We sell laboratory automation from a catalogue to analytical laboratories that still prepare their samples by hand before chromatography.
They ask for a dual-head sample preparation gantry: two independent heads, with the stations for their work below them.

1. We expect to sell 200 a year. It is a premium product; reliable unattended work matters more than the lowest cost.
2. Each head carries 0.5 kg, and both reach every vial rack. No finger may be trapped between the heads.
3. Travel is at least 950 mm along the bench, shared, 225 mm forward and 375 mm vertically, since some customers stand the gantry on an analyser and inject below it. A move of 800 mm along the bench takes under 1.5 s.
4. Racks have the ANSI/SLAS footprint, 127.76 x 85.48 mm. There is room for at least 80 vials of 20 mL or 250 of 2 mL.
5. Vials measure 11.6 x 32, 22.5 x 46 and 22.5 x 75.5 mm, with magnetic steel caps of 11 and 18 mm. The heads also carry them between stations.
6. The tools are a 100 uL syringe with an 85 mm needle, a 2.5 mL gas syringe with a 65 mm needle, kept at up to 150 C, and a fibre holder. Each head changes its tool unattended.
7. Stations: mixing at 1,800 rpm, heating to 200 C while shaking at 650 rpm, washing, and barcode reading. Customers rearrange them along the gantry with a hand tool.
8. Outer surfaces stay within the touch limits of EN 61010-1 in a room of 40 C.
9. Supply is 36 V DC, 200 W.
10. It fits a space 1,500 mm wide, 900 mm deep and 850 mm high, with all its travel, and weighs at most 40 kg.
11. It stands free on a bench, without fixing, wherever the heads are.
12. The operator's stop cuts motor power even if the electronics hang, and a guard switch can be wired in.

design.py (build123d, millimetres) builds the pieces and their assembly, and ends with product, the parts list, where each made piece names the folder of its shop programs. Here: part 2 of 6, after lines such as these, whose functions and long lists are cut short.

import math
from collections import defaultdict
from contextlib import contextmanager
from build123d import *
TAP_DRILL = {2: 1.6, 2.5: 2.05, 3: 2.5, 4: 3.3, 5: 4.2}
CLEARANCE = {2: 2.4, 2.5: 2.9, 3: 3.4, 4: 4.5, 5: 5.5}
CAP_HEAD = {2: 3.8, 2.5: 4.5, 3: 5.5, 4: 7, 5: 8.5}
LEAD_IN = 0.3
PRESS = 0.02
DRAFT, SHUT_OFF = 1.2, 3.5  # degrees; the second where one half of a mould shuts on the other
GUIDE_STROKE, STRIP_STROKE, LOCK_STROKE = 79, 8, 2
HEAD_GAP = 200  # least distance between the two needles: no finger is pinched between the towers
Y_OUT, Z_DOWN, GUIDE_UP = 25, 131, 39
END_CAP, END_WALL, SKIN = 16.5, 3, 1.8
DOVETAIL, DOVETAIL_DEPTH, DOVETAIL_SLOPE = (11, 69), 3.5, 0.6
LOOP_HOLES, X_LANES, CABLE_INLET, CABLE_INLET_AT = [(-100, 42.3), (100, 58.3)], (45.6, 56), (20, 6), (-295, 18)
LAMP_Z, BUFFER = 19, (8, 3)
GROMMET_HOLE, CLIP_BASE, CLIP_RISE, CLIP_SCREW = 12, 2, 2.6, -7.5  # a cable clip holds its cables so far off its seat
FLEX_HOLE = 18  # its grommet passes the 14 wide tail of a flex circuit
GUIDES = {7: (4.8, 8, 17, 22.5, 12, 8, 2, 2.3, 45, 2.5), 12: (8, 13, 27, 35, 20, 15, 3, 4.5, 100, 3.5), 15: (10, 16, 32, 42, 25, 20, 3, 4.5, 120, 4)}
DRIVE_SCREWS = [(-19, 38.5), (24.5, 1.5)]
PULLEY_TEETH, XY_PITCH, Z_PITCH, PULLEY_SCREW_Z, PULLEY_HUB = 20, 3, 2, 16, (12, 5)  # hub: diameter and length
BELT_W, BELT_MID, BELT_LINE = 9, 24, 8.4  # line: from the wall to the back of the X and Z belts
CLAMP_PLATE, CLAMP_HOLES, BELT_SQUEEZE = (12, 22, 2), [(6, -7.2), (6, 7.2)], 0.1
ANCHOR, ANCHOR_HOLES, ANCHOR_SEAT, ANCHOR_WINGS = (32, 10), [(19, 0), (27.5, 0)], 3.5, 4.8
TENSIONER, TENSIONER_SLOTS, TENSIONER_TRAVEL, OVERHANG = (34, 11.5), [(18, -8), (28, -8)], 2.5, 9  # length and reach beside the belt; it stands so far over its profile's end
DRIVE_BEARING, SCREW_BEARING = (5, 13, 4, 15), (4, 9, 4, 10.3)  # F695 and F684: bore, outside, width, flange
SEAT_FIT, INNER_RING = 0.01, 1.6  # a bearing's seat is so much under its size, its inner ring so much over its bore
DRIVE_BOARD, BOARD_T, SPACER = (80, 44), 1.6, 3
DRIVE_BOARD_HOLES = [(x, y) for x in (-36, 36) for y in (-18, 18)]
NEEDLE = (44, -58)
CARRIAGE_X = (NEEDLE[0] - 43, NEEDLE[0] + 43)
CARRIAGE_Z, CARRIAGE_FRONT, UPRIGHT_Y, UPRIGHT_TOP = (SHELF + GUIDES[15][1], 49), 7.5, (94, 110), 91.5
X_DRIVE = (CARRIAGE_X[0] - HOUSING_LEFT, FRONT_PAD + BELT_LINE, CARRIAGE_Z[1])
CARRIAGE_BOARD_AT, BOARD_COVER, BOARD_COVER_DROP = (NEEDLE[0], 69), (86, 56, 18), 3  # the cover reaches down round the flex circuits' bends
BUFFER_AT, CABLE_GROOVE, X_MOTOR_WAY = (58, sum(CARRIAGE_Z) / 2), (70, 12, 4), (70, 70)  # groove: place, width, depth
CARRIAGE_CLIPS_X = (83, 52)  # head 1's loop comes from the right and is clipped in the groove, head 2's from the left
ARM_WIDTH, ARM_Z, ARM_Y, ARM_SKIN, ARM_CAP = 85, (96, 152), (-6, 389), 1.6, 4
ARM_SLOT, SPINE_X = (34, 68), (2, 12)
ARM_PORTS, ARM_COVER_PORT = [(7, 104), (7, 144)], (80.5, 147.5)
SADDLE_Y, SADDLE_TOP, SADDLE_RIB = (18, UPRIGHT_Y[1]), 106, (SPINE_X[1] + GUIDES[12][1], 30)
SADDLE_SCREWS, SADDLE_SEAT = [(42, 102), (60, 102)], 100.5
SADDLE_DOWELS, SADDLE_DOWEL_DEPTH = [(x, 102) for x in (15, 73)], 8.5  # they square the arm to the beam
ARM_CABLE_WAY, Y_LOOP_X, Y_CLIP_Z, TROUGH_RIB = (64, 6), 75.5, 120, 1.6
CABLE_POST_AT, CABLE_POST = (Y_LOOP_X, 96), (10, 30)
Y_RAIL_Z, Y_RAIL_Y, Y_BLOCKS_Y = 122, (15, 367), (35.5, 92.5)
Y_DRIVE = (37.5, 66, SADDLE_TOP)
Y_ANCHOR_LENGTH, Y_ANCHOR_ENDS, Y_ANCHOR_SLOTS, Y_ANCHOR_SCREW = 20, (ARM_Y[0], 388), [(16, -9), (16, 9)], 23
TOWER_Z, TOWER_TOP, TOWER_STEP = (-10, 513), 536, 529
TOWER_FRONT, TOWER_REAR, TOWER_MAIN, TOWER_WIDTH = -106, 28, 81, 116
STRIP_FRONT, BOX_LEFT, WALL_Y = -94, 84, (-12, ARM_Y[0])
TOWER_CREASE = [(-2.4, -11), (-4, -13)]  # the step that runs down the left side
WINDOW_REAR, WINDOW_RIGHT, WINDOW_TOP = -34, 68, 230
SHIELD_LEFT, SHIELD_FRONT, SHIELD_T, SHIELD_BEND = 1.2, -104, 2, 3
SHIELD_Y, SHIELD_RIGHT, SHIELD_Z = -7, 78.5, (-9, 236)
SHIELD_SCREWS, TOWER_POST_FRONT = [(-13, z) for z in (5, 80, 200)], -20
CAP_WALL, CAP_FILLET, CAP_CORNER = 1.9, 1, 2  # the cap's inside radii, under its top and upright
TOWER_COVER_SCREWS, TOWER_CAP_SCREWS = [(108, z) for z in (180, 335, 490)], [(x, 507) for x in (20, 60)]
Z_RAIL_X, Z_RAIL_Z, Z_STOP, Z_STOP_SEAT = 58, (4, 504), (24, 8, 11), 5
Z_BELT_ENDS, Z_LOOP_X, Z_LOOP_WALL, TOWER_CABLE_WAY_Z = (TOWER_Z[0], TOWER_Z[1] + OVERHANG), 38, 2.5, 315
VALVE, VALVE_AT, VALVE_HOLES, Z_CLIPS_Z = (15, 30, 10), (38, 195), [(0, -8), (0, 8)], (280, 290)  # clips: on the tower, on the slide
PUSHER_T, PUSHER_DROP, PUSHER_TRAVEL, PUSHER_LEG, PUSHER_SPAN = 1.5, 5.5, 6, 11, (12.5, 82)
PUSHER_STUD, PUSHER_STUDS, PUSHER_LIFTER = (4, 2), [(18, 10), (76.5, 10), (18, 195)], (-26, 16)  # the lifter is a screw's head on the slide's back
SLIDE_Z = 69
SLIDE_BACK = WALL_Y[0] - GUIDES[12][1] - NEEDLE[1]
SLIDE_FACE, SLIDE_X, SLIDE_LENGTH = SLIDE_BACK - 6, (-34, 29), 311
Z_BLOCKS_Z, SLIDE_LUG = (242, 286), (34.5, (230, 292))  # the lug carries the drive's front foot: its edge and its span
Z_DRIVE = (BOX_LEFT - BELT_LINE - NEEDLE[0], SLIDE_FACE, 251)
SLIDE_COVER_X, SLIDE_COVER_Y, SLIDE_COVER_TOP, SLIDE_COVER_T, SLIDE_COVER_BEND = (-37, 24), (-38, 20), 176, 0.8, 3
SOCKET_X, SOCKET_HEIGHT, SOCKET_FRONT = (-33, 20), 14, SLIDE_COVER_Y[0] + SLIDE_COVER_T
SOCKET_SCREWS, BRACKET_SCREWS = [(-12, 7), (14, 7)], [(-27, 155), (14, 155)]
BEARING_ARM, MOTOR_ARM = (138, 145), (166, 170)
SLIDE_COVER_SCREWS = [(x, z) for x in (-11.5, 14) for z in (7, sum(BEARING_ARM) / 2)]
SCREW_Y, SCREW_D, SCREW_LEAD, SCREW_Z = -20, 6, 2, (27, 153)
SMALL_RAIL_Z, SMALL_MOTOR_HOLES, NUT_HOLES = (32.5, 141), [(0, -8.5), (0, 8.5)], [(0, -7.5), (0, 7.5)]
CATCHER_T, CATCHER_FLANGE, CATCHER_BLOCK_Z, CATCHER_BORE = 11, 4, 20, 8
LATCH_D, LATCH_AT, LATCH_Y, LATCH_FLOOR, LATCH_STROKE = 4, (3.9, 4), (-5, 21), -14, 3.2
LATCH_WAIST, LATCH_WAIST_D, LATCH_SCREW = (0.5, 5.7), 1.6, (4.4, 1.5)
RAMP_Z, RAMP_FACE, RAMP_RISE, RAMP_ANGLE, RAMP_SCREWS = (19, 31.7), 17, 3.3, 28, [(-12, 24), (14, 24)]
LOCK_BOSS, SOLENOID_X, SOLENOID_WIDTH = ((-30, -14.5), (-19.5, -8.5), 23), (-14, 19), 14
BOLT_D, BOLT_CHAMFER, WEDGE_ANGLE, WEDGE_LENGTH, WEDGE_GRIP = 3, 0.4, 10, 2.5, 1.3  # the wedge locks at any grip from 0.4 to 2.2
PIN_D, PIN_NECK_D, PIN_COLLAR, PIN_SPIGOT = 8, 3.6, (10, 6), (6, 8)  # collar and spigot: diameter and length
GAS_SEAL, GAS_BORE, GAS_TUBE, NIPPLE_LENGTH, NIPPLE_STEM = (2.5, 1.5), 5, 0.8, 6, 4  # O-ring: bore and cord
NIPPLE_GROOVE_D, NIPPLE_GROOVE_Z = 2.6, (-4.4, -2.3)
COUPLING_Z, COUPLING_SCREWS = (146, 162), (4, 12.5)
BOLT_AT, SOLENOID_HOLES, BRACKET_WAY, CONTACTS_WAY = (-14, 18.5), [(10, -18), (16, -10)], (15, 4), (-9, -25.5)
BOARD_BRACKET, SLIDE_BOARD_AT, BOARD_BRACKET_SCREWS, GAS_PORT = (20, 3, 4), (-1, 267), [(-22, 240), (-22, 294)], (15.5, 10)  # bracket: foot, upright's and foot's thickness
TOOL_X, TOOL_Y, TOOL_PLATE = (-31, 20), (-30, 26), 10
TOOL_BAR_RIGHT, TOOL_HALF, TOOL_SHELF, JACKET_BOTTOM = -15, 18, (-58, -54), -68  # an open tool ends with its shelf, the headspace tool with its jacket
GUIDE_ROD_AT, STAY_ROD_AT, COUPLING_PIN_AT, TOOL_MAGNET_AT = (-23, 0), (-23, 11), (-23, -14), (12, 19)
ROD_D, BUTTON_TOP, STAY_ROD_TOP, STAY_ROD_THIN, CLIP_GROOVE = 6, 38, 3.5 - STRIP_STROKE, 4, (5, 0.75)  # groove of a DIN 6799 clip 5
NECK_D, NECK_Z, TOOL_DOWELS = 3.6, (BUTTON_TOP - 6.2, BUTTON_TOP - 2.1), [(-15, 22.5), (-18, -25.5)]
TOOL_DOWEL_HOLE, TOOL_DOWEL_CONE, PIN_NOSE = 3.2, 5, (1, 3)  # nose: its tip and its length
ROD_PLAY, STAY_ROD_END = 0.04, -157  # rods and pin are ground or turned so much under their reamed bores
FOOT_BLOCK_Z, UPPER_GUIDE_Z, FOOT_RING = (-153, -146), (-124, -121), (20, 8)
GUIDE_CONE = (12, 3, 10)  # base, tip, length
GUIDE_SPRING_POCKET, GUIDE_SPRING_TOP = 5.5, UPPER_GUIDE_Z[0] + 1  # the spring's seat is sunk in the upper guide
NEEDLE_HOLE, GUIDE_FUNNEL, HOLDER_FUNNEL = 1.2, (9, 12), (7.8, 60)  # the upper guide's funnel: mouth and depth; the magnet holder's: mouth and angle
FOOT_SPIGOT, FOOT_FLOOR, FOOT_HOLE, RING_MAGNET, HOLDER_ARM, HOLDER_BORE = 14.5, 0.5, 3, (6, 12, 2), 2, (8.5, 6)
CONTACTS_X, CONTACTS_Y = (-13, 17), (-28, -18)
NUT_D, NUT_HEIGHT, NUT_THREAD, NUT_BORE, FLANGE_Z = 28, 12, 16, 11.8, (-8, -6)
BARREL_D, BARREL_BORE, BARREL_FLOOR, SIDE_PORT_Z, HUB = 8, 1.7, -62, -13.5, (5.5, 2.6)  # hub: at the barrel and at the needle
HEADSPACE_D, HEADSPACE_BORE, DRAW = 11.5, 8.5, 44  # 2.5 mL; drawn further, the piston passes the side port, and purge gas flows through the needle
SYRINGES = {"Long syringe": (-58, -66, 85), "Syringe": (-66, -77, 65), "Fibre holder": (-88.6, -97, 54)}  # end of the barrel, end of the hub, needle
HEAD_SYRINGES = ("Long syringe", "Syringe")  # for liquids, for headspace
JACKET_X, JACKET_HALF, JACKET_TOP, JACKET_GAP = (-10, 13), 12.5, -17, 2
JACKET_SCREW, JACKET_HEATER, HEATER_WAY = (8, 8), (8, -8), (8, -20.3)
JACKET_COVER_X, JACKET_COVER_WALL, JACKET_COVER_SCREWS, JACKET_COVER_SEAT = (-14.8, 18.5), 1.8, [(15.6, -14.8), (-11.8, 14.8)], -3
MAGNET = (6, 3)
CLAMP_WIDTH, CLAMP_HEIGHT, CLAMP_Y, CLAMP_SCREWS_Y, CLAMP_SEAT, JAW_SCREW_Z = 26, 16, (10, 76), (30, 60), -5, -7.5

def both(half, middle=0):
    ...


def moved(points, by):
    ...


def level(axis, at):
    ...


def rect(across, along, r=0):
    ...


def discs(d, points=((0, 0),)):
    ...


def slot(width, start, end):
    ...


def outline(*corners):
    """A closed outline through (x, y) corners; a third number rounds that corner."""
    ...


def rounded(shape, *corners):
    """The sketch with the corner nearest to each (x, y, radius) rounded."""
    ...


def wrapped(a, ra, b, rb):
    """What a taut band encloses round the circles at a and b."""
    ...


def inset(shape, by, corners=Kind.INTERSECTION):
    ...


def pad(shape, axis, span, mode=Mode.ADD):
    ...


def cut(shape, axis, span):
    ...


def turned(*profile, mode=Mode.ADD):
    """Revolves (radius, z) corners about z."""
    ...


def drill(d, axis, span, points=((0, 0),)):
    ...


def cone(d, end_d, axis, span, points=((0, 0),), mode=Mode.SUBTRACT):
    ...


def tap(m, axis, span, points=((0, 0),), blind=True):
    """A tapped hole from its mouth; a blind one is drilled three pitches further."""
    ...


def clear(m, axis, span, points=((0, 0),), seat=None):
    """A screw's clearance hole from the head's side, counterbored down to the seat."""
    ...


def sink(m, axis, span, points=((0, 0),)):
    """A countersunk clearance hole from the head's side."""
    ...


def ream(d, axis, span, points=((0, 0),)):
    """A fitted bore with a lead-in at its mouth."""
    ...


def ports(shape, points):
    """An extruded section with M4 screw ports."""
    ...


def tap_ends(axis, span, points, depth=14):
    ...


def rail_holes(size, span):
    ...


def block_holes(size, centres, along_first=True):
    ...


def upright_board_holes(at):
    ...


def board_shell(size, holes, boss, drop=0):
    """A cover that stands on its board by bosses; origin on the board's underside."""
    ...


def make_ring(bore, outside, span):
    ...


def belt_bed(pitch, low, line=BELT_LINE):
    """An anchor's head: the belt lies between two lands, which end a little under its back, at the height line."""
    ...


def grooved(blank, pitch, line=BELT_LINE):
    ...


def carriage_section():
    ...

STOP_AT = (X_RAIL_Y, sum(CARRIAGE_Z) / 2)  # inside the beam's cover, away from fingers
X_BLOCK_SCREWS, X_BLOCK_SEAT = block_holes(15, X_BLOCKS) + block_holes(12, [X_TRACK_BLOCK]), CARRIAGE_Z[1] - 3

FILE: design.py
def make_carriage():
    with BuildPart() as carriage:
        pad(carriage_section(), "x", CARRIAGE_X)
        clear(3, "z", CARRIAGE_Z[::-1], X_BLOCK_SCREWS, seat=X_BLOCK_SEAT)
        tap(4, "z", CARRIAGE_Z[::-1], moved(DRIVE_SCREWS, X_DRIVE), blind=False)
        tap(5, "z", (UPRIGHT_TOP, UPRIGHT_TOP - 12), SADDLE_SCREWS)
        ream(4 - PRESS, "z", (UPRIGHT_TOP, UPRIGHT_TOP - SADDLE_DOWEL_DEPTH), SADDLE_DOWELS)
        tap(3, "y", (UPRIGHT_Y[1], UPRIGHT_Y[1] - 7), moved(DRIVE_BOARD_HOLES, CARRIAGE_BOARD_AT))
        tap(4, "x", (CARRIAGE_X[1], CARRIAGE_X[1] - 9), [STOP_AT])
        x, width, depth = CABLE_GROOVE
        for end in ((x, UPRIGHT_Y[1] + width), (CARRIAGE_X[1] + width, 46)):
            cut(slot(width, (x, 46), end), "z", (CARRIAGE_Z[0], CARRIAGE_Z[0] + depth))
        drill(10, "z", CARRIAGE_Z[::-1], [X_MOTOR_WAY])  # passes the motor's plug
        tap(3, "z", CARRIAGE_Z[::-1], [(x + CLIP_SCREW, y) for x, y in zip(CARRIAGE_CLIPS_X, X_LANES)], blind=False)
    return carriage.part


STOP_LENGTH = HEAD_GAP - (CARRIAGE_X[1] - CARRIAGE_X[0]) - BUFFER[1] - 25  # in work a finger's width stays free


def stud(length):
    """The profile of an M4 stud under z = 0, with its undercut."""
    return (0, -length), (1.5, -length), (2, 0.5 - length), (2, -1.5), (1.5, -1.5), (1.5, 0)


def make_stop_post():
    with BuildPart() as post:
        turned(*stud(7), (5, 0), (5, STOP_LENGTH - 0.5), (4.5, STOP_LENGTH), (0, STOP_LENGTH))
    return post.part


def make_cable_post():
    """Carries the clip from which the arm's loop starts, behind the Y drive."""
    r, height = CABLE_POST[0] / 2, CABLE_POST[1]
    with BuildPart() as post:
        turned(*stud(6), (r, 0), (r, height - 0.5), (r - 0.5, height), (0, height))
        tap(3, "z", (height, height - 6))
    return post.part


def make_board_cover():
    bottom, top = both(BOARD_COVER[1] / 2, -BOARD_COVER_DROP)
    with BuildPart() as cover:
        add(board_shell(BOARD_COVER, DRIVE_BOARD_HOLES, 9, BOARD_COVER_DROP))
        cut(rect(both(12, -7), both(3, top)), "z", (-SPACER, BOARD_COVER[2] - SPACER - 1.6))  # way of the cables into the arm
    return cover.part


def saddle_section():
    left, right = SADDLE_RIB
    neck = ARM_SLOT[0] + 2, ARM_SLOT[1] - 2
    return outline((3, UPRIGHT_TOP), (83, UPRIGHT_TOP), (83, 95), (neck[1], 95), (neck[1], 100), (82, 100), (82, SADDLE_TOP), (right, SADDLE_TOP),
                   (right, Y_RAIL_Z + 15, 1), (left, Y_RAIL_Z + 15, 1), (left, 100), (neck[0], 100), (neck[0], 95), (3, 95))


Y_DRIVE_SCREWS = [(Y_DRIVE[0] + y, Y_DRIVE[1] - x) for x, y in DRIVE_SCREWS]
Y_BLOCK_SCREWS = block_holes(12, [(y, Y_RAIL_Z) for y in Y_BLOCKS_Y])
Y_BELT_Z = SADDLE_TOP + BELT_MID
Y_BELT_LINE = Y_DRIVE[0] - SPINE_X[1]
Y_ANCHOR_SCREWS = [(end + way * x, Y_BELT_Z + z) for end, way in zip(Y_ANCHOR_ENDS, (1, -1)) for x, z in Y_ANCHOR_SLOTS]


def make_saddle():
    with BuildPart() as saddle:
        pad(saddle_section(), "y", SADDLE_Y)
        clear(5, "z", (SADDLE_TOP, UPRIGHT_TOP), SADDLE_SCREWS, seat=SADDLE_SEAT)
        ream(4.02, "z", (UPRIGHT_TOP, ARM_Z[0]), SADDLE_DOWELS)
        tap(4, "z", (SADDLE_TOP, 100), [CABLE_POST_AT], blind=False)
        tap(4, "z", (SADDLE_TOP, 100), Y_DRIVE_SCREWS[:1], blind=False)
        tap(4, "z", (SADDLE_TOP, 98), Y_DRIVE_SCREWS[1:])
        sink(3, "x", SADDLE_RIB[::-1], Y_BLOCK_SCREWS)
    return saddle.part


def arm_spine_section(stock=0):
    void = rect((SPINE_X[0] + 1.8, SPINE_X[1] - 4.5), (108.5, 139.5), 1.5)
    seat = rect((SPINE_X[1] - 1, SPINE_X[1] + stock), both(7, Y_RAIL_Z))
    return rect(SPINE_X, (ARM_Z[0] + 2, ARM_Z[1] - 2), 1.5) + seat - void - discs(TAP_DRILL[4], ARM_PORTS)


def make_arm_spine():
    with BuildPart() as spine:
        pad(arm_spine_section(), "y", ARM_Y)
        tap_ends("y", ARM_Y, ARM_PORTS)
        tap(3, "x", (SPINE_X[1], SPINE_X[1] - 5.5), [(y, Y_RAIL_Z) for y in rail_holes(12, Y_RAIL_Y)] + Y_ANCHOR_SCREWS, blind=False)
    return spine.part


def arm_skin():
    return rect((0, ARM_WIDTH), ARM_Z, 3)


def arm_cover_section():
    x, z = ARM_COVER_PORT
    corner = rect((x, ARM_WIDTH - 1), (z - 3.7, ARM_Z[1] - 1)) + rect((x - 3.7, x), (z, ARM_Z[1] - 1))
    rib = rect((ARM_SLOT[1], ARM_SLOT[1] + TROUGH_RIB), (ARM_Z[0], ARM_Z[0] + ARM_SKIN + TROUGH_RIB))  # makes the floor beside the slot a trough for the loop
    return ports(arm_skin() - inset(arm_skin(), ARM_SKIN) - rect(ARM_SLOT, both(3, ARM_Z[0])) + corner + rib, [ARM_COVER_PORT])


def make_arm_cover():
    with BuildPart() as cover:
        pad(arm_cover_section(), "y", ARM_Y)
        tap_ends("y", ARM_Y, [ARM_COVER_PORT])
        drill(FLEX_HOLE, "z", (ARM_Z[1], ARM_Z[1] - ARM_SKIN), [ARM_CABLE_WAY])  # hidden in the tower
    return cover.part


def make_arm_cap():
    """Origin on the arm's rear end."""
    with BuildPart() as cap:
        pad(arm_skin(), "y", (0, ARM_CAP))
        fillet(cap.edges().group_by(Axis.Y)[-1], 1)
        pad(rect((42, 66), (ARM_Z[0] + 2, ARM_Z[1] - 2), 2) - rect((44, 64), (ARM_Z[0] + 4, ARM_Z[1] - 4), 1), "y", (-4, 0))
        clear(4, "y", (ARM_CAP, 0), ARM_PORTS + [ARM_COVER_PORT])
    return cap.part


def arm_anchor_blank():
    """Stands on the spine; x runs inward from the belt's end. The front one is also screwed to the tower; the rear one draws the belt tight in its slots."""
    flange, rib = 7.5, Y_BELT_LINE - 3  # the rib stays under the belt's teeth
    with BuildPart() as anchor:
        pad(rect((0, Y_ANCHOR_LENGTH), both(14), 1), "z", (0, flange))
        pad(rect((0, Y_ANCHOR_LENGTH), both(4.5), 1), "z", (flange, rib))
        belt_bed(XY_PITCH, flange, Y_BELT_LINE)
        for side in (-1, 1):  # the cutter's radius between head and rib
            x, y = CLAMP_PLATE[0], side * 4.5
            pad(rect((x, x + 3), (y, y + side * 3)) - discs(6, [(x + 3, y + side * 3)]), "z", (flange, rib))
        for x, y in Y_ANCHOR_SLOTS:
            cut(slot(CLEARANCE[3], (x - 1, y), (x + 1, y)), "z", (0, flange))
        tap(4, "x", (0, 13), [(0, Y_ANCHOR_SCREW - SPINE_X[1])])
    return anchor.part


def make_arm_anchor():
    return grooved(arm_anchor_blank(), XY_PITCH, Y_BELT_LINE)


# ---------------------------------------------------------------- Tower
Z_BELT_Y = NEEDLE[1] + SLIDE_FACE - BELT_MID
Z_ANCHOR_SCREWS = [(Z_BELT_Y, Z_BELT_ENDS[0] + z) for z, _ in ANCHOR_HOLES] + [(Z_BELT_Y - y, Z_BELT_ENDS[1] - z) for z, y in TENSIONER_SLOTS]
POST_X = (SHIELD_LEFT + SHIELD_T, 11)
Z_STOPS = [(Z_RAIL_X, end + way * Z_STOP[1] / 2) for end, way in zip(Z_RAIL_Z, (-1, 1))]
PUSHER_RELIEF = (Z_RAIL_X - 12, Z_RAIL_X + 12)  # the rail's seat is milled off where the pusher's bar crosses it


def tower_spine_section(stock=0):
    front, rear = WALL_Y
    section = outline(
        (POST_X[0], rear), (POST_X[0], TOWER_POST_FRONT), (POST_X[1], TOWER_POST_FRONT), (POST_X[1], front + 2, 1), (Z_LOOP_X - 11.5, front + 2), (Z_LOOP_X - 10, rear - Z_LOOP_WALL),
        (Z_RAIL_X - 10, rear - Z_LOOP_WALL), (Z_RAIL_X - 7, front), *[(x, front - stock) for x in both(7, Z_RAIL_X) if stock],
        (Z_RAIL_X + 7, front), (Z_RAIL_X + 9, front + 2), (BOX_LEFT + 2, front + 2), (BOX_LEFT + 2, front - 4), (BOX_LEFT, front - 6), (BOX_LEFT, STRIP_FRONT + 2, 1),
        (TOWER_MAIN - 2, STRIP_FRONT + 2), (TOWER_MAIN - 2, STRIP_FRONT), (TOWER_WIDTH, STRIP_FRONT, 3), (TOWER_WIDTH, rear, 2))
    left, right, boss = BOX_LEFT + 1.5, TOWER_WIDTH - 1.5, TOWER_COVER_SCREWS[0][0] - 4
    void = outline((left, STRIP_FRONT + 2, 1), (right, STRIP_FRONT + 2, 2), (right, front + 2, 1), (boss, front + 2), (boss - 2, rear - 2), (left + 2, rear - 2, 1), (left + 2, front - 4.6),
                   (left, front - 6.6), (left, Z_BELT_Y + TENSIONER[1] + 3.5), (BOX_LEFT + 5, Z_BELT_Y + TENSIONER[1]), (BOX_LEFT + 5, Z_BELT_Y - 3.5), (left, Z_BELT_Y - 7))
    return section - void


def make_tower_spine():
    front, rear = WALL_Y
    with BuildPart() as spine:
        pad(tower_spine_section(), "z", TOWER_Z)
        tap(3, "y", WALL_Y, [(Z_RAIL_X, z) for z in rail_holes(12, Z_RAIL_Z)] + Z_STOPS, blind=False)
        tap(3, "y", (rear, front), [(Z_LOOP_X, Z_CLIPS_Z[0] - CLIP_SCREW), (Y_LOOP_X, Y_CLIP_Z + CLIP_SCREW)] + TOWER_COVER_SCREWS + PUSHER_STUDS, blind=False)
        cut(rect(PUSHER_RELIEF, (TOWER_Z[0], Z_RAIL_Z[0] - Z_STOP[1])), "y", (front, front + 2))
        clear(4, "y", (TOWER_POST_FRONT, rear), ARM_PORTS + [ARM_COVER_PORT, (Y_ANCHOR_SCREW, Y_BELT_Z)])
        drill(FLEX_HOLE, "y", (rear, front), [(Z_LOOP_X, TOWER_CABLE_WAY_Z)])
        tap(2, "y", (rear, front), moved(VALVE_HOLES, VALVE_AT), blind=False)
        tap(3, "x", POST_X, SHIELD_SCREWS, blind=False)
        tap(3, "x", (BOX_LEFT, BOX_LEFT + 5), Z_ANCHOR_SCREWS, blind=False)
    return spine.part


def make_z_stop():
    """A rubber pad at each end of the rail. The slide homes on the upper one, and then on its encoder's index."""
    width, length, height = Z_STOP
    with BuildPart() as stop:
        pad(rect(both(width / 2), both(length / 2), 1), "z", (0, height))
        clear(3, "z", (height, 0), seat=Z_STOP_SEAT)
    return stop.part


def tower_plan(*right_side):
    """The stepped and bowed left side and the front of the tower, closed over the given corners."""
    rear_left, front_left, front_right = (0, TOWER_REAR), (-1, TOWER_FRONT), (TOWER_MAIN, TOWER_FRONT)
    with BuildSketch() as plan:
        with BuildLine():
            Polyline(rear_left, *TOWER_CREASE)
            ThreePointArc(TOWER_CREASE[1], (-4, -50), front_left)
            ThreePointArc(front_left, (TOWER_MAIN / 2, TOWER_FRONT - 4), front_right)
            Polyline(front_right, *[c[:2] for c in right_side], rear_left)
        make_face()
    return rounded(plan.sketch, (*rear_left, 3), (*front_left, 3), (*front_right, 2.5), *[c for c in right_side if len(c) == 3])


TOWER_BACK = [(101, WALL_Y[1]), (92, TOWER_REAR, 4)]


def tower_cover_section():
    plan = tower_plan((TOWER_MAIN, -60), (101, -60), *TOWER_BACK)
    flange = rect((99.5, TOWER_WIDTH - 2), (WALL_Y[1], WALL_Y[1] + SKIN))
    return plan - inset(plan, SKIN) - rect((60, TOWER_WIDTH), (STRIP_FRONT, WALL_Y[1])) + flange


def make_tower_cover():
    bottom = TOWER_Z[0]
    with BuildPart() as cover:
        pad(tower_cover_section(), "z", TOWER_Z)
        cut(rect((-15, WINDOW_RIGHT), (bottom - 10, WINDOW_TOP), 3), "y", (TOWER_FRONT - 5, WINDOW_REAR))
        cut(rect((-10, TOWER_WIDTH), (bottom, ARM_Z[1] + 0.5)), "y", (WALL_Y[1] - 0.5, TOWER_REAR + 1))  # clears the arm and the beam
        clear(3, "y", (WALL_Y[1] + SKIN, WALL_Y[1]), TOWER_COVER_SCREWS)
        clear(2, "y", (TOWER_REAR, TOWER_REAR - SKIN), TOWER_CAP_SCREWS)
    return cover.part


def moulded_tower_cap():
    """Origin on top of the tower's cover."""
    wall, step, top = CAP_WALL, TOWER_STEP - TOWER_Z[1], TOWER_TOP - TOWER_Z[1]
    whole = tower_plan((TOWER_MAIN, STRIP_FRONT), (TOWER_WIDTH, STRIP_FRONT, 3), (TOWER_WIDTH, WALL_Y[1] + SKIN, 3), (100.5, WALL_Y[1] + SKIN), TOWER_BACK[1])
    shoulder = outline((TOWER_MAIN + 2, STRIP_FRONT - 8), (TOWER_WIDTH + 8, STRIP_FRONT - 8), (TOWER_WIDTH + 8, TOWER_REAR + 8), (65, TOWER_REAR + 8))
    lugs = [rect(both(2.3, x), (TOWER_REAR - SKIN - 8, TOWER_REAR - SKIN)) for x, _ in TOWER_CAP_SCREWS]
    ribs = [rect(both(0.8, x), (STRIP_FRONT + 2, STRIP_FRONT + 7)) for x in (BOX_LEFT + 8, TOWER_WIDTH - 8)]  # locate in the spine
    with BuildPart() as room:
        pad(inset(inset(whole, wall + CAP_CORNER), -CAP_CORNER, Kind.ARC), "z", (0, top - wall))
        draft(room.faces().sort_by(Axis.Z)[1:-1], Plane.XY, DRAFT)
        extrude(level("z", step - wall) * inset(shoulder, -wall - 0.6).face(), top, taper=-DRAFT, mode=Mode.SUBTRACT)
        _, low, high = room.faces().filter_by(Plane.XY).sort_by(Axis.Z)
        fillet(high.edges() + low.edges().sort_by(SortBy.LENGTH)[:-1], CAP_FILLET)
    with BuildPart() as rebate:
        extrude(level("z", step) * shoulder.face(), top, taper=-DRAFT)
        fillet(rebate.edges().group_by(Axis.Z)[0].sort_by(Axis.X)[0], CAP_FILLET)
    with BuildPart() as cap:
        pad(whole, "z", (0, top))
        draft(cap.faces().sort_by(Axis.Z)[1:-1], Plane.XY, DRAFT)
        fillet(cap.edges().group_by(Axis.Z)[-1], 1.2)
        add([rebate.part, room.part], mode=Mode.SUBTRACT)
        for sketches, up, down in ((lugs, top - 1, 10), (ribs, step - 1, 6)):
            for sketch in sketches:
                extrude(sketch.face(), up, taper=-DRAFT / 2)
                extrude(-sketch.face(), down, taper=DRAFT / 2)
    return cap.part


def make_tower_cap():
    with BuildPart() as cap:
        add(moulded_tower_cap())
        drill(1.7, "y", (TOWER_REAR - SKIN, TOWER_REAR - SKIN - 8), moved(TOWER_CAP_SCREWS, (0, -TOWER_Z[1])))
    return cap.part


def folded(thickness, radius, *corners):
    """The section of a sheet whose outer face runs through the corners, turning left at each."""
    points = [Vector(*c) for c in corners]
    lefts = [(b - a).normalized().rotate(Axis.Z, 90) for a, b in zip(points, points[1:])]
    shifts = [lefts[0], *[(a + b) / (1 + a.dot(b)) for a, b in zip(lefts, lefts[1:])], lefts[-1]]
    inner = [p + s * thickness for p, s in zip(points, shifts)]

    def side(run, r):
        return [(run[0].X, run[0].Y), *[(p.X, p.Y, r) for p in run[1:-1]], (run[-1].X, run[-1].Y)]

    return outline(*side(points, radius + thickness), *side(inner[::-1], radius))


PUSHER_BACK = WALL_Y[0] + 2 - 0.25
PUSHER_Z = (TOWER_Z[0] - PUSHER_DROP, SLIDE_Z + Z_DOWN + PUSHER_LIFTER[1] + CAP_HEAD[4] / 2 - PUSHER_DROP + PUSHER_T)
PUSHER_PATH = [(PUSHER_BACK, PUSHER_Z[0]), (PUSHER_BACK, PUSHER_Z[1]), (NEEDLE[1] + SLIDE_BACK + 1, PUSHER_Z[1])]


def make_lid_pusher():
    """Hangs out under the tower, where its bar meets the pin of the oven's lid. Over the last 5.5 of Z the slide lifts it by its tab, so a raised head passes over pin and parked tools"""
    (left, right), leg, bar, top, width = PUSHER_SPAN, PUSHER_LEG, TOWER_Z[0], PUSHER_Z[1] + 5, PUSHER_STUD[0] + 0.3
    with BuildPart() as pusher:
        pad(folded(PUSHER_T, PUSHER_T, *PUSHER_PATH), "x", PUSHER_SPAN)
        cut(outline((left + leg, bar, 1), (right - leg, bar, 1), (right - leg, 20, 2), (right + 5, 20), (right + 5, top), (left + leg, top)), "y", (-30, 0))
        cut(rect(both(4, Y_ANCHOR_SCREW), (Y_BELT_Z - 6 - PUSHER_TRAVEL, Y_BELT_Z + 6), 2), "y", (-30, 0))  # clears the arm anchor's screw
        for x, z in PUSHER_STUDS:
            cut(slot(width, (x, z - 0.15), (x, z + 0.15 - PUSHER_TRAVEL)), "y", (-30, 0))
    return pusher.part


SHIELD_PATH = [(SHIELD_LEFT, SHIELD_Y), (SHIELD_LEFT, SHIELD_FRONT), (SHIELD_RIGHT, SHIELD_FRONT)]


def make_shield():
    with BuildPart() as shield:
        pad(folded(SHIELD_T, SHIELD_BEND, *SHIELD_PATH), "z", SHIELD_Z)
        clear(3, "x", (SHIELD_LEFT, POST_X[0]), SHIELD_SCREWS)
    return shield.part


# ---------------------------------------------------------------- Z slide
SCREW_LINES = (0, GUIDE_ROD_AT[0])  # plunger, needle guide
SCREWS_AT = [(x, SCREW_Y) for x in SCREW_LINES]

Z_DRIVE_SCREWS = [(Z_DRIVE[0] - y, Z_DRIVE[2] + x) for x, y in DRIVE_SCREWS]
Z_BLOCK_SCREWS = block_holes(12, [(Z_RAIL_X - NEEDLE[0], z) for z in Z_BLOCKS_Z], along_first=False)
Z_BLOCK_SEAT = SLIDE_FACE + 3
CATCHER_BACK = SLIDE_FACE - GUIDES[7][1]
CATCHER_SCREWS = block_holes(7, [(0, CATCHER_BLOCK_Z)], along_first=False)


def make_slide_plate():
    face, back, (left, right), (lug, (lug_low, lug_high)) = SLIDE_FACE, SLIDE_BACK, SLIDE_X, SLIDE_LUG
    flank = lug - right
    with BuildPart() as plate:
        pad(outline((left, 0, 2), (right, 0, 2), (right, lug_low - flank, 8), (lug, lug_low, 4), (lug, lug_high, 4), (right, lug_high + flank, 8),
                    (right, SLIDE_LENGTH, 2), (left, SLIDE_LENGTH, 2)), "y", (face, back))
        cut(rect((-24, 19), (178, 220), 8.5), "y", (face, back))
        tap(3, "y", (face, back), [(Z_LOOP_X - NEEDLE[0], Z_CLIPS_Z[1] - CLIP_SCREW)], blind=False)
        clear(3, "y", (face, back), Z_BLOCK_SCREWS, seat=Z_BLOCK_SEAT)
        tap(4, "y", (face, back), Z_DRIVE_SCREWS + [PUSHER_LIFTER], blind=False)
        tap(2, "y", (face, back), [(x, z) for x in SCREW_LINES for z in rail_holes(7, SMALL_RAIL_Z)], blind=False)
        sink(4, "y", (back, face), SOCKET_SCREWS + BRACKET_SCREWS)
        sink(3, "y", (back, face), RAMP_SCREWS + BOARD_BRACKET_SCREWS)
    return plate.part


def make_tool_socket():
    top, (*boss, boss_top) = SOCKET_HEIGHT, LOCK_BOSS
    with BuildPart() as socket:
        pad(rect(SOCKET_X, (SOCKET_FRONT, SLIDE_FACE), 1), "z", (0, top))
        pad(rect(*boss, 1.5), "z", (top, boss_top))  # guides the pin and the lock's bolt
        ream(NUT_D + 0.15, "z", (0, top))
        cut(slot(12, GUIDE_ROD_AT, STAY_ROD_AT), "z", (0, top))
        drill(PIN_COLLAR[0] + 0.5, "z", (0, PIN_COLLAR[1] + 0.5), [COUPLING_PIN_AT])
        ream(PIN_D, "z", (PIN_COLLAR[1] + 0.5, boss_top), [COUPLING_PIN_AT])
        ream(BOLT_D + 0.04, "x", (boss[0][1], COUPLING_PIN_AT[0]), [BOLT_AT])
        drill(MAGNET[0] + 0.1, "z", (0, MAGNET[1]), [TOOL_MAGNET_AT])
        cut(rect((CONTACTS_X[0] - 0.1, 5.1), (CONTACTS_Y[0] - 0.1, CONTACTS_Y[1] + 0.1), 2), "z", (0, 5))
        drill(3.6, "z", (top, 5), [CONTACTS_WAY])
        drill(2.2, "z", (top, 0), [GAS_PORT])
        ream(NIPPLE_STEM - PRESS, "z", (0, NIPPLE_LENGTH + 1), [GAS_PORT])
        clear(2, "z", (0, top), SOLENOID_HOLES, seat=7)
        tap(4, "y", (SLIDE_FACE, SLIDE_FACE - 8), SOCKET_SCREWS)
        tap(3, "y", (SOCKET_FRONT, SOCKET_FRONT + 6), [p for p in SLIDE_COVER_SCREWS if p[1] < top])
    return socket.part


def screw_bracket_section():
    """Its corner is notched for the small rails and their blocks."""
    web, notch = SLIDE_FACE - 8, (CATCHER_BACK - 0.5, SMALL_RAIL_Z[1] + 0.5)
    return outline((SOCKET_FRONT, BEARING_ARM[0]), (notch[0], BEARING_ARM[0]), (*notch, 0.5), (SLIDE_FACE, notch[1], 1), (SLIDE_FACE, MOTOR_ARM[1], 1), (SOCKET_FRONT + 4, MOTOR_ARM[1]),
                   (SOCKET_FRONT + 4, MOTOR_ARM[0]), (web, MOTOR_ARM[0], 3), (web, BEARING_ARM[1], 5), (SOCKET_FRONT, BEARING_ARM[1]))


def make_screw_bracket():
    motor_holes = [p for at in SCREWS_AT for p in moved(SMALL_MOTOR_HOLES, at)]
    with BuildPart() as bracket:
        pad(screw_bracket_section(), "x", SOCKET_X)
        ream(11, "z", MOTOR_ARM[::-1], SCREWS_AT)
        ream(SCREW_BEARING[1] - SEAT_FIT, "z", BEARING_ARM, SCREWS_AT)
        clear(2, "z", MOTOR_ARM, motor_holes)
        drill(4.4, "z", BEARING_ARM, motor_holes)  # for the driver
        drill(7.1, "z", (MOTOR_ARM[1], BEARING_ARM[0]), [BRACKET_WAY])
        tap(4, "y", (SLIDE_FACE, SLIDE_FACE - 8), BRACKET_SCREWS, blind=False)
        tap(3, "y", (SOCKET_FRONT, SOCKET_FRONT + 6), [p for p in SLIDE_COVER_SCREWS if p[1] > SOCKET_HEIGHT])
    return bracket.part


def make_catcher():
    """Rides on a lead screw. Its bore takes the plunger's button or the guide rod's head, and a sprung latch crosses their neck."""
    front, flange, top = SCREW_Y - 11, CATCHER_BACK - CATCHER_FLANGE, CATCHER_BLOCK_Z + 8
    with BuildPart() as catcher:
        pad(rect((front, flange), (0, CATCHER_T)) + rect((flange, CATCHER_BACK), (CATCHER_BORE, top)), "x", both(10))
        ream(10.05, "z", (CATCHER_T, 0), [(0, SCREW_Y)])
        tap(2, "z", (CATCHER_T, 0), moved(NUT_HOLES, (0, SCREW_Y)), blind=False)
        ream(ROD_D + 0.1, "z", (0, CATCHER_BORE))
        drill(LATCH_D + 0.1, "y", (flange, LATCH_FLOOR), [LATCH_AT])
        tap(2, "z", (CATCHER_T, LATCH_AT[1]), [LATCH_SCREW], blind=False)
        clear(2, "y", (flange, CATCHER_BACK), CATCHER_SCREWS)
    return catcher.part


RAMP_SLOPE = math.tan(math.radians(RAMP_ANGLE))


def make_latch():
    """Its waist lets the button pass, and a screw's tip in the waist ends its travel both ways."""
    r, waist, (nose, tail), (near, far) = LATCH_D / 2, LATCH_WAIST_D / 2, LATCH_Y, LATCH_WAIST
    with BuildPart() as latch:
        turned((0, nose), (r - LEAD_IN, nose), (r, nose + LEAD_IN), (r, near), (waist, near), (waist, far), (r, far), (r, tail - 1.5 * RAMP_SLOPE), (r - 1.5, tail), (0, tail))
    return latch.part


def make_latch_spring():
    return make_ring(2.9, 3.6, (0, LATCH_Y[0] - LATCH_FLOOR))


def release_ramp_section():
    low, top = RAMP_Z
    return outline((SLIDE_FACE, low), (SLIDE_FACE, top), (RAMP_FACE + RAMP_RISE, top), (RAMP_FACE, top - RAMP_RISE / RAMP_SLOPE), (RAMP_FACE, low))


def make_release_ramp():
    """To leave a tool, both catchers run 6.5 past their lower ends: they push it off its magnet, and this ramp opens their latches. Ramp and latches are greased."""
    with BuildPart() as ramp:
        pad(release_ramp_section(), "x", SOCKET_X)
        tap(3, "y", (SLIDE_FACE, RAMP_FACE), RAMP_SCREWS, blind=False)
    return ramp.part


def make_lead_screw():
    shoulder = BEARING_ARM[0] - 1
    with BuildPart() as screw:
        turned((0, SCREW_Z[0]), (2.5, SCREW_Z[0]), (SCREW_D / 2, SCREW_Z[0] + 0.5), (SCREW_D / 2, shoulder), (2, shoulder), (2, SCREW_Z[1] - 0.3), (1.7, SCREW_Z[1]), (0, SCREW_Z[1]))
        cut(rect(both(2), (-2, -1.5)), "z", (COUPLING_Z[0] + 1.5, SCREW_Z[1]))
    return screw.part


def make_lead_nut():
    with BuildPart() as nut:
        pad(rect(both(6), both(10), 3), "z", (0, 3))
        pad(discs(10), "z", (-CATCHER_T, 0))
        drill(SCREW_D + 0.05, "z", (-CATCHER_T, 3))
        clear(2, "z", (3, 0), NUT_HOLES)
    return nut.part


def make_coupling():
    length = COUPLING_Z[1] - COUPLING_Z[0]
    with BuildPart() as coupling:
        turned((2.01, 0), (2.9, 0), (2.9, 0.5), (5, 0.5), (5, length - 0.5), (4.5, length), (2.01 + LEAD_IN, length), (2.01, length - LEAD_IN))
        tap(3, "y", (-5, 0), [(0, z) for z in COUPLING_SCREWS], blind=False)
    return coupling.part


def make_small_stator():
    with BuildPart() as stator:
        turned((2.1, -1.5), (5.48, -1.5), (5.48, 0), (11, 0), (11, 44), (10, 44), (10, 54, 1), (0, 54), (0, 40.2), (5.2, 40.2), (5.2, 7.8), (2.1, 7.8))
        drill(2, "z", (0, 5), SMALL_MOTOR_HOLES)
        pad(rect(both(4), (8, 13)), "z", (46, 52))
    return stator.part


def make_small_rotor():
    with BuildPart() as rotor:
        turned((0, -15), (1.7, -15), (2, -14.7), (2, 8), (5, 8), (5, 40), (0, 40))
        cut(rect(both(2), (-2, -1.5)), "z", (-15, -8))
    return rotor.part


def make_lock_solenoid():
    with BuildPart() as solenoid:
        pad(rect(SOLENOID_X, both(SOLENOID_WIDTH / 2, BOLT_AT[0]), 1), "z", (SOCKET_HEIGHT, LOCK_BOSS[2]))
        drill(BOLT_D + 0.06, "x", (SOLENOID_X[0], LOCK_STROKE + 0.2), [BOLT_AT])
        drill(2, "z", (SOCKET_HEIGHT, SOCKET_HEIGHT + 4), SOLENOID_HOLES)
    return solenoid.part


WEDGE_SLOPE, BOLT_TIP = math.tan(math.radians(WEDGE_ANGLE)), COUPLING_PIN_AT[0] + PIN_D / 2 - WEDGE_GRIP


def wedge_radius(from_tip):
    return BOLT_D / 2 - (WEDGE_LENGTH - from_tip) * WEDGE_SLOPE


def make_lock_bolt():
    """While Z presses the socket on a parked tool, the spring drives this self-locking wedge under the pin's head, so the flange stays shut. Z presses again to free it."""
    nose = 2 * wedge_radius(BOLT_CHAMFER)
    with BuildPart() as bolt:
        pad(discs(BOLT_D, [BOLT_AT]), "x", (BOLT_TIP + WEDGE_LENGTH, 0))
        cone(BOLT_D, nose, "x", (BOLT_TIP + WEDGE_LENGTH, BOLT_TIP + BOLT_CHAMFER), [BOLT_AT], Mode.ADD)
        cone(nose, nose - 2 * BOLT_CHAMFER, "x", (BOLT_TIP + BOLT_CHAMFER, BOLT_TIP), [BOLT_AT], Mode.ADD)
    return bolt.part


def make_slab(across, along, height, r):
    with BuildPart() as slab:
        pad(rect(across, along, r), "z", height)
    return slab.part


def make_gas_valve():
    width, height, depth = VALVE
    with BuildPart() as valve:
        pad(rect(both(width / 2), both(height / 2), 1), "z", (0, depth))
        clear(2, "z", (depth, 0), VALVE_HOLES)
    return valve.part


def make_gas_nipple():
    """Pressed into the socket, with the gas tube bonded in. It enters the tool's bore and carries the O-ring in a groove."""
    r, stem, groove, (low, high) = GAS_BORE / 2 - 0.05, NIPPLE_STEM / 2, NIPPLE_GROOVE_D / 2, NIPPLE_GROOVE_Z
    with BuildPart() as nipple:
        turned((0.5, -NIPPLE_LENGTH), (r - 0.5, -NIPPLE_LENGTH), (r, 0.5 - NIPPLE_LENGTH), (r, low), (groove, low), (groove, high), (r, high), (r, 0), (stem, 0),
               (stem, NIPPLE_LENGTH - LEAD_IN), (stem - LEAD_IN, NIPPLE_LENGTH), (0.5, NIPPLE_LENGTH))
    return nipple.part


def make_gas_seal():
    """The tool's bore squeezes it by 20% all round, however the tool sits in height."""
    bore, cord = GAS_SEAL
    with BuildPart() as seal:
        Torus((bore + cord) / 2, cord / 2)
    return seal.part


BOARD_BRACKET_Z = both(DRIVE_BOARD[0] / 2, SLIDE_BOARD_AT[1])


def board_bracket_section():
    (foot, upright, sole), left, front = BOARD_BRACKET, SLIDE_X[0], SLIDE_BOARD_AT[0] - DRIVE_BOARD[1] / 2
    return outline((left, front, 0.5), (left + upright, front, 0.5), (left + upright, SLIDE_FACE - sole, 1), (left + foot, SLIDE_FACE - sole, 0.5), (left + foot, SLIDE_FACE, 0.5), (left, SLIDE_FACE, 0.5))


def make_board_bracket():
    """Carries the slide's drive board, so that only the bus has to roll in the tower."""
    _, upright, sole = BOARD_BRACKET
    with BuildPart() as bracket:
        pad(board_bracket_section(), "z", BOARD_BRACKET_Z)
        tap(3, "x", (SLIDE_X[0], SLIDE_X[0] + upright), upright_board_holes(SLIDE_BOARD_AT), blind=False)
        tap(3, "y", (SLIDE_FACE, SLIDE_FACE - sole), BOARD_BRACKET_SCREWS, blind=False)
    return bracket.part


SLIDE_COVER_PATH = [(SLIDE_COVER_X[0], SLIDE_COVER_Y[1]), (SLIDE_COVER_X[0], SLIDE_COVER_Y[0]), (SLIDE_COVER_X[1], SLIDE_COVER_Y[0]), (SLIDE_COVER_X[1], SLIDE_COVER_Y[1])]


def make_slide_cover():
    with BuildPart() as cover:
        pad(folded(SLIDE_COVER_T, SLIDE_COVER_BEND, *SLIDE_COVER_PATH), "z", (0, SLIDE_COVER_TOP))
        clear(3, "y", (SLIDE_COVER_Y[0], SOCKET_FRONT), SLIDE_COVER_SCREWS)
    return cover.part


# ---------------------------------------------------------------- Syringe tool
def tool_section(bottom):
    """Plate and bar, with the shelf that steadies an open tool's syringe."""
    left, right = TOOL_X
    shelf = [(TOOL_BAR_RIGHT, TOOL_SHELF[1]), (14, TOOL_SHELF[1]), (14, bottom)] if bottom == TOOL_SHELF[0] else [(TOOL_BAR_RIGHT, bottom)]
    return outline((left, 0), (right, 0), (right, -TOOL_PLATE), (TOOL_BAR_RIGHT, -TOOL_PLATE), *shelf, (left, bottom))


def tool_frame(barrel, bottom):
    """What all tools share, bored for that barrel."""
    with BuildPart() as body:
        pad(tool_section(bottom), "y", TOOL_Y)
        for side in (-1, 1):
            cut(rect(both(40), (side * TOOL_HALF, side * 40)), "z", (bottom, -TOOL_PLATE))
        ream(ROD_D, "z", (0, bottom), [GUIDE_ROD_AT, STAY_ROD_AT])
        ream(PIN_SPIGOT[0] - PRESS, "z", (0, -PIN_SPIGOT[1] - 1), [COUPLING_PIN_AT])
        drill(barrel + 0.2, "z", (0, bottom))
        drill(NUT_THREAD, "z", (0, FLANGE_Z[0] + 2))  # M16 x 1
        drill(NUT_THREAD - 1, "z", (0, FLANGE_Z[0]))
        drill(MAGNET[0] + 0.1, "z", (0, -MAGNET[1]), [TOOL_MAGNET_AT])
        cut(rect((CONTACTS_X[0] - 0.1, CONTACTS_X[1] + 0.1), (CONTACTS_Y[0] - 0.1, CONTACTS_Y[1] + 0.1), 2), "z", (0, -2))
        ream(GAS_BORE, "z", (0, -NIPPLE_LENGTH - 1), [GAS_PORT])
        drill(TOOL_DOWEL_HOLE, "z", (0, -TOOL_PLATE), TOOL_DOWELS)
        cone(TOOL_DOWEL_CONE, TOOL_DOWEL_HOLE, "z", (-TOOL_PLATE, (TOOL_DOWEL_CONE - TOOL_DOWEL_HOLE) / 2 - TOOL_PLATE), TOOL_DOWELS)
    return body.part


def make_tool_body():
    """The open, unheated holder of a liquid syringe or a fibre."""
    return tool_frame(BARREL_D, TOOL_SHELF[0])


def make_headspace_body():
    with BuildPart() as body:
        add(tool_frame(HEADSPACE_D, JACKET_BOTTOM))
        clear(2, "z", (0, -TOOL_PLATE), JACKET_COVER_SCREWS, seat=JACKET_COVER_SEAT)
        drill(3.6, "z", (0, -TOOL_PLATE), [HEATER_WAY])
        drill(1, "z", (0, -TOOL_PLATE), [GAS_PORT])  # the gas tube is bonded in
    return body.part


def make_syringe_nut():
    r, root = NUT_D / 2, NUT_THREAD / 2 - 0.75
    with BuildPart() as nut:
        turned((NUT_BORE / 2, FLANGE_Z[1]), (root, FLANGE_Z[1]), (NUT_THREAD / 2, FLANGE_Z[1] + 0.75), (NUT_THREAD / 2, -1.3), (root, -1.3), (root, 0.2), (r, 0.2),
               (r, NUT_HEIGHT - 1), (r - 1, NUT_HEIGHT), (NUT_BORE / 2, NUT_HEIGHT))
    return nut.part


# The neck's floor, and its upper flank at the root and at the rim, where the bolt's wedge bears
PIN_NECK_Z = [BOLT_AT[1] - BOLT_D / 2 - 0.2, *[BOLT_AT[1] + wedge_radius(WEDGE_GRIP - (PIN_D - d) / 2) for d in (PIN_NECK_D, PIN_D)]]


def make_coupling_pin():
    """Pressed in until its collar seats on the tool's top face, which sets the height of its neck."""
    r, neck, (floor, root, rim), top = (PIN_D - ROD_PLAY) / 2, PIN_NECK_D / 2, PIN_NECK_Z, LOCK_BOSS[2]
    (collar, height), (spigot, length) = ((d / 2, size) for d, size in (PIN_COLLAR, PIN_SPIGOT))
    with BuildPart() as pin:
        turned((0, -length), (spigot - LEAD_IN, -length), (spigot, LEAD_IN - length), (spigot, 0), (collar, 0), (collar, height - 0.5), (collar - 0.5, height), (r, height),
               (r, floor), (neck, floor), (neck, root), (r, rim), (r, top - 1), (r - 1, top), (0, top))
    return pin.part


ROD_R = (ROD_D - ROD_PLAY) / 2


def necked_button(r):
    """The profile that a catcher takes."""
    neck, (low, high) = NECK_D / 2, NECK_Z
    return (r, low), (neck, low), (neck, high), (r, high), (r, BUTTON_TOP - 0.6), (r - 0.6, BUTTON_TOP), (0, BUTTON_TOP)


def clip_groove(z):
    (d, width), r = CLIP_GROOVE, ROD_R
    return (r, z), (d / 2, z), (d / 2, z + width), (r, z + width)


def make_guide_rod():
    r, low = ROD_R, FOOT_BLOCK_Z[0]
    with BuildPart() as rod:
        turned((0, low), (r - LEAD_IN, low), (r, low + LEAD_IN), *clip_groove(0), *necked_button(r))
    return rod.part


def make_stay_rod():
    r, thin, low = ROD_R, (STAY_ROD_THIN - ROD_PLAY) / 2, STAY_ROD_END
    with BuildPart() as rod:
        turned((0, low), (thin - LEAD_IN, low), (thin, low + LEAD_IN), (thin, UPPER_GUIDE_Z[1]), (r, UPPER_GUIDE_Z[1]),
               *clip_groove(-STRIP_STROKE), (r, STAY_ROD_TOP - 0.8), (r - 0.8, STAY_ROD_TOP), (0, STAY_ROD_TOP))
    return rod.part


def guide_plan(eye):
    x = GUIDE_ROD_AT[0]
    plan = slot(11, GUIDE_ROD_AT, STAY_ROD_AT) + rect((x, 0), (-5.5, 4)) + discs(eye)
    return rounded(plan, (x + 5.5, 4, 3.5), (-eye / 2 + 1, 4, 3.5), (-eye / 2 + 2, -5.5, 3.5))


def make_guide_foot():
    low, high = FOOT_BLOCK_Z
    with BuildPart() as foot:
        pad(guide_plan(18), "z", FOOT_BLOCK_Z)
        for d, at in ((ROD_D, GUIDE_ROD_AT), (FOOT_SPIGOT + ROD_PLAY, (0, 0))):
            ream(d, "z", (high, low), [at])  # with a film of retaining compound, which sets while the guide stands in its tool
        ream(STAY_ROD_THIN, "z", (high, low), [STAY_ROD_AT])
    return foot.part


def make_upper_guide():
    """Never leaves the needle; its funnel takes the syringe's hub."""
    low, high = UPPER_GUIDE_Z
    with BuildPart() as guide:
        pad(guide_plan(14), "z", UPPER_GUIDE_Z)
        cone(*GUIDE_CONE[:2], "z", (low, low - GUIDE_CONE[2]), mode=Mode.ADD)
        drill(ROD_D + 0.4, "z", UPPER_GUIDE_Z, [GUIDE_ROD_AT])
        drill(STAY_ROD_THIN + 0.4, "z", UPPER_GUIDE_Z, [STAY_ROD_AT])
        drill(GUIDE_SPRING_POCKET, "z", (low, GUIDE_SPRING_TOP), [STAY_ROD_AT])
        cone(GUIDE_FUNNEL[0], NEEDLE_HOLE, "z", (high, high - GUIDE_FUNNEL[1]))
        drill(NEEDLE_HOLE, "z", (high, low - GUIDE_CONE[2]))
    return guide.part


HOLDER_TOP, FOOT_BOTTOM = FOOT_BLOCK_Z[1] + HOLDER_ARM, FOOT_BLOCK_Z[0] - FOOT_RING[1]
RING_MAGNET_Z = FOOT_BOTTOM + FOOT_FLOOR + 0.1
COLLAPSE = UPPER_GUIDE_Z[0] - HOLDER_TOP - GUIDE_CONE[2] * (GUIDE_CONE[0] - HOLDER_BORE[0]) / (GUIDE_CONE[0] - GUIDE_CONE[1])  # until the cone seats in the magnet's holder
FUNNEL_TOP = HOLDER_TOP - HOLDER_BORE[1]
FUNNEL_Z = (FUNNEL_TOP, FUNNEL_TOP - (HOLDER_FUNNEL[0] - NEEDLE_HOLE) / 2 / math.tan(math.radians(HOLDER_FUNNEL[1] / 2)))


def guide_rise(syringe):
    """How far the guide rises until it has collapsed: under its tool's body, or with its funnel on a fibre holder's hub."""
    (mouth, depth), hub_end = GUIDE_FUNNEL, SYRINGES[syringe][1]
    body = JACKET_BOTTOM if syringe == "Syringe" else TOOL_SHELF[0]
    return min(body, hub_end + depth * (mouth - HUB[1]) / (mouth - NEEDLE_HOLE)) - UPPER_GUIDE_Z[1] + COLLAPSE


def make_guide_spring():
    return make_ring(4.4, 5, (0, GUIDE_SPRING_TOP - HOLDER_TOP))


def make_foot_ring():
    """Stands on a vial's cap; the magnet carries the vial through its thin, non-magnetic floor. Origin under the guide's foot."""
    (d, height), spigot, bore, top = FOOT_RING, FOOT_SPIGOT / 2, RING_MAGNET[1] / 2 + 0.05, FOOT_BLOCK_Z[1] - FOOT_BLOCK_Z[0] - 0.5
    with BuildPart() as ring:
        turned((bore, top), (spigot - LEAD_IN, top), (spigot, top - LEAD_IN), (spigot, 0), (d / 2 - 2, 0), (d / 2, -2), (d / 2, -height),
               (FOOT_HOLE / 2, -height), (FOOT_HOLE / 2, FOOT_FLOOR - height), (bore, FOOT_FLOOR - height))
    return ring.part


def make_magnet_holder():
    """Bonded on the stay rod; its funnel leads the needle through the foot. Over the guide's last 8 mm that rod hangs on its clip, and the foot goes on alone and strips the vial off the magnet"""
    (bore, outside, thickness), low = RING_MAGNET, FOOT_BLOCK_Z[1]
    with BuildPart() as holder:
        pad(wrapped((0, 0), outside / 2 + 1.5, STAY_ROD_AT, 4.5), "z", (low, HOLDER_TOP))
        pad(discs(outside), "z", (RING_MAGNET_Z + thickness, low))
        pad(discs(bore - 0.1), "z", (RING_MAGNET_Z, RING_MAGNET_Z + thickness))
        drill(HOLDER_BORE[0], "z", (HOLDER_TOP, FUNNEL_TOP))  # stops the upper guide's cone before the spring is solid
        cone(HOLDER_FUNNEL[0], NEEDLE_HOLE, "z", FUNNEL_Z)
        drill(NEEDLE_HOLE, "z", (HOLDER_TOP, RING_MAGNET_Z))
        ream(STAY_ROD_THIN, "z", (HOLDER_TOP, low), [STAY_ROD_AT])
    return holder.part


def make_syringe(name, d=BARREL_D, bore=BARREL_BORE, side_port=False):
    """The needle's bore is left out"""
    r, collar, floor, (end, root, needle) = d / 2, HEADSPACE_D / 2, BARREL_FLOOR, SYRINGES[name]
    hub = [(HUB[0] / 2, end), (r, end + 1.5)] if name in HEAD_SYRINGES else [(r, end)]  # a fibre holder's nose has the funnel's taper, so the upper guide can't tip on it
    with BuildPart() as barrel:
        turned((0, root - needle), (0.3, root - needle + 1), (0.3, root), (HUB[1] / 2, root), *hub, (r, FLANGE_Z[0]), (7, FLANGE_Z[0]), (7, FLANGE_Z[1]),
               (collar, FLANGE_Z[1]), (collar, NUT_HEIGHT), (bore / 2, NUT_HEIGHT), (bore / 2, floor), (0, floor))
        if side_port:
            drill(1, "x", (0, d), [(0, SIDE_PORT_Z)])
    return barrel.part


def make_plunger(bore=BARREL_BORE):
    floor, piston = BARREL_FLOOR, bore / 2 - 0.05
    stem = min(piston, 2)
    with BuildPart() as plunger:
        turned((0, floor), (stem, floor), (stem, NUT_HEIGHT + 5), (ROD_D / 2, NUT_HEIGHT + 5), *necked_button(ROD_D / 2))
        pad(discs(2 * piston), "z", (floor, floor + 2))
    return plunger.part


JACKET_FLOOR = JACKET_BOTTOM + 1.5
PORT_SLEEVE, GLAND_D, GLAND_BORE = (11, 16, 6), 18, 15.5  # sleeve: bore, outside, length
GLAND_TOP = JACKET_TOP + PORT_SLEEVE[2]


def make_heater_jacket():
    """Covers the whole sample chamber. It stands in its cover on an insulating washer, with air all round; its gland squeezes the port sleeve by 20%."""
    low, high = JACKET_FLOOR + JACKET_GAP, JACKET_TOP
    with BuildPart() as jacket:
        pad(rect(JACKET_X, both(JACKET_HALF), 4), "z", (low, high))
        pad(discs(GLAND_D), "z", (high, GLAND_TOP))
        ream(GLAND_BORE, "z", (GLAND_TOP, high))
        drill(1.5, "x", (GLAND_D / 2, 0), [(0, SIDE_PORT_Z)])  # for the gas tube
        drill(HEADSPACE_D + 0.2, "z", (high, low))
        drill(4.1, "z", (high, high - 32), [JACKET_HEATER])
        tap(3, "z", (low, low + 7), [JACKET_SCREW])
    return jacket.part


def make_jacket_cover():
    (left, right), wall = JACKET_COVER_X, JACKET_COVER_WALL
    with BuildPart() as cover:
        pad(rect(JACKET_COVER_X, both(TOOL_HALF), 3.5), "z", (JACKET_BOTTOM, -TOOL_PLATE))
        cut(rect((left + wall, right - wall), both(TOOL_HALF - 2), 9), "z", (JACKET_FLOOR, -TOOL_PLATE))
        cut(rect(both(2.2, HEATER_WAY[0]), (-TOOL_HALF, -10)), "z", (JACKET_TOP, -TOOL_PLATE))  # for the heater's leads
        drill(6, "z", (JACKET_FLOOR, JACKET_BOTTOM))
        clear(3, "z", (JACKET_BOTTOM, JACKET_FLOOR), [JACKET_SCREW])
        tap(2, "z", (-TOOL_PLATE, -TOOL_PLATE - 6), JACKET_COVER_SCREWS)
    return cover.part


def make_port_sleeve():
    """Grips the barrel above and below its side port; the groove between takes the gas to the port however the syringe is turned."""
    bore, r, (low, high) = PORT_SLEEVE[0] / 2, PORT_SLEEVE[1] / 2, both(1, SIDE_PORT_Z)
    with BuildPart() as sleeve:
        turned((bore, JACKET_TOP), (r, JACKET_TOP), (r, GLAND_TOP), (bore, GLAND_TOP), (bore, high), (bore + 0.8, high), (bore + 0.8, low), (bore, low))
        drill(GAS_TUBE, "x", (r, 0), [(0, SIDE_PORT_Z)])
    return sleeve.part


# ---------------------------------------------------------------- Clamps, legs and trays
CLAMP_SCREWS = [(0, y) for y in CLAMP_SCREWS_Y]
CLAMP_X = both(CLAMP_WIDTH / 2)
CLAW = 3  # how far claw and jaw reach up into the beam's grooves


def make_clamp_block():
    front, rear = CLAMP_Y
    flank = DOVETAIL[1]
    with BuildPart() as block:
        pad(outline((front, -CLAMP_HEIGHT), (rear, -CLAMP_HEIGHT, 1), (rear, -2), (rear - 2, 0), (rear - 2, CLAW), (flank - CLAW * DOVETAIL_SLOPE, CLAW), (flank - DOVETAIL_SLOPE, 1),
                    (flank + 1, 1), (flank + 1, -2.2), (flank - 4, -2.2), (flank - 4, 0), (front + 2.4, 0), (front, -4)), "x", CLAMP_X)
        clear(4, "z", (0, -CLAMP_HEIGHT), CLAMP_SCREWS, seat=CLAMP_SEAT)
        tap(4, "y", (front, front + 12.5), [(0, JAW_SCREW_Z)])
    return block.part


JAW_FACE, JAW_SEAT = 2, 5.5


def jaw_section():
    heel, flank = CLAMP_Y[0], DOVETAIL[0]
    return outline((JAW_FACE + 2, -CLAMP_HEIGHT, 1), (heel, -CLAMP_HEIGHT), (heel, 3 - CLAMP_HEIGHT), (heel - 1, 4 - CLAMP_HEIGHT), (heel - 1, -4), (flank + 0.2, 0), (flank + 0.2, 0.5), (flank + DOVETAIL_SLOPE, 1),
                   (flank + CLAW * DOVETAIL_SLOPE, CLAW), (7, CLAW, 0.5), (7, -0.5), (JAW_FACE, -0.5, 0.5), (JAW_FACE, -12))


def make_clamp_jaw():
    with BuildPart() as jaw:
        pad(jaw_section(), "x", CLAMP_X)
        clear(4, "y", (JAW_FACE, CLAMP_Y[0]), [(0, JAW_SCREW_Z)], seat=JAW_SEAT)
    return jaw.part
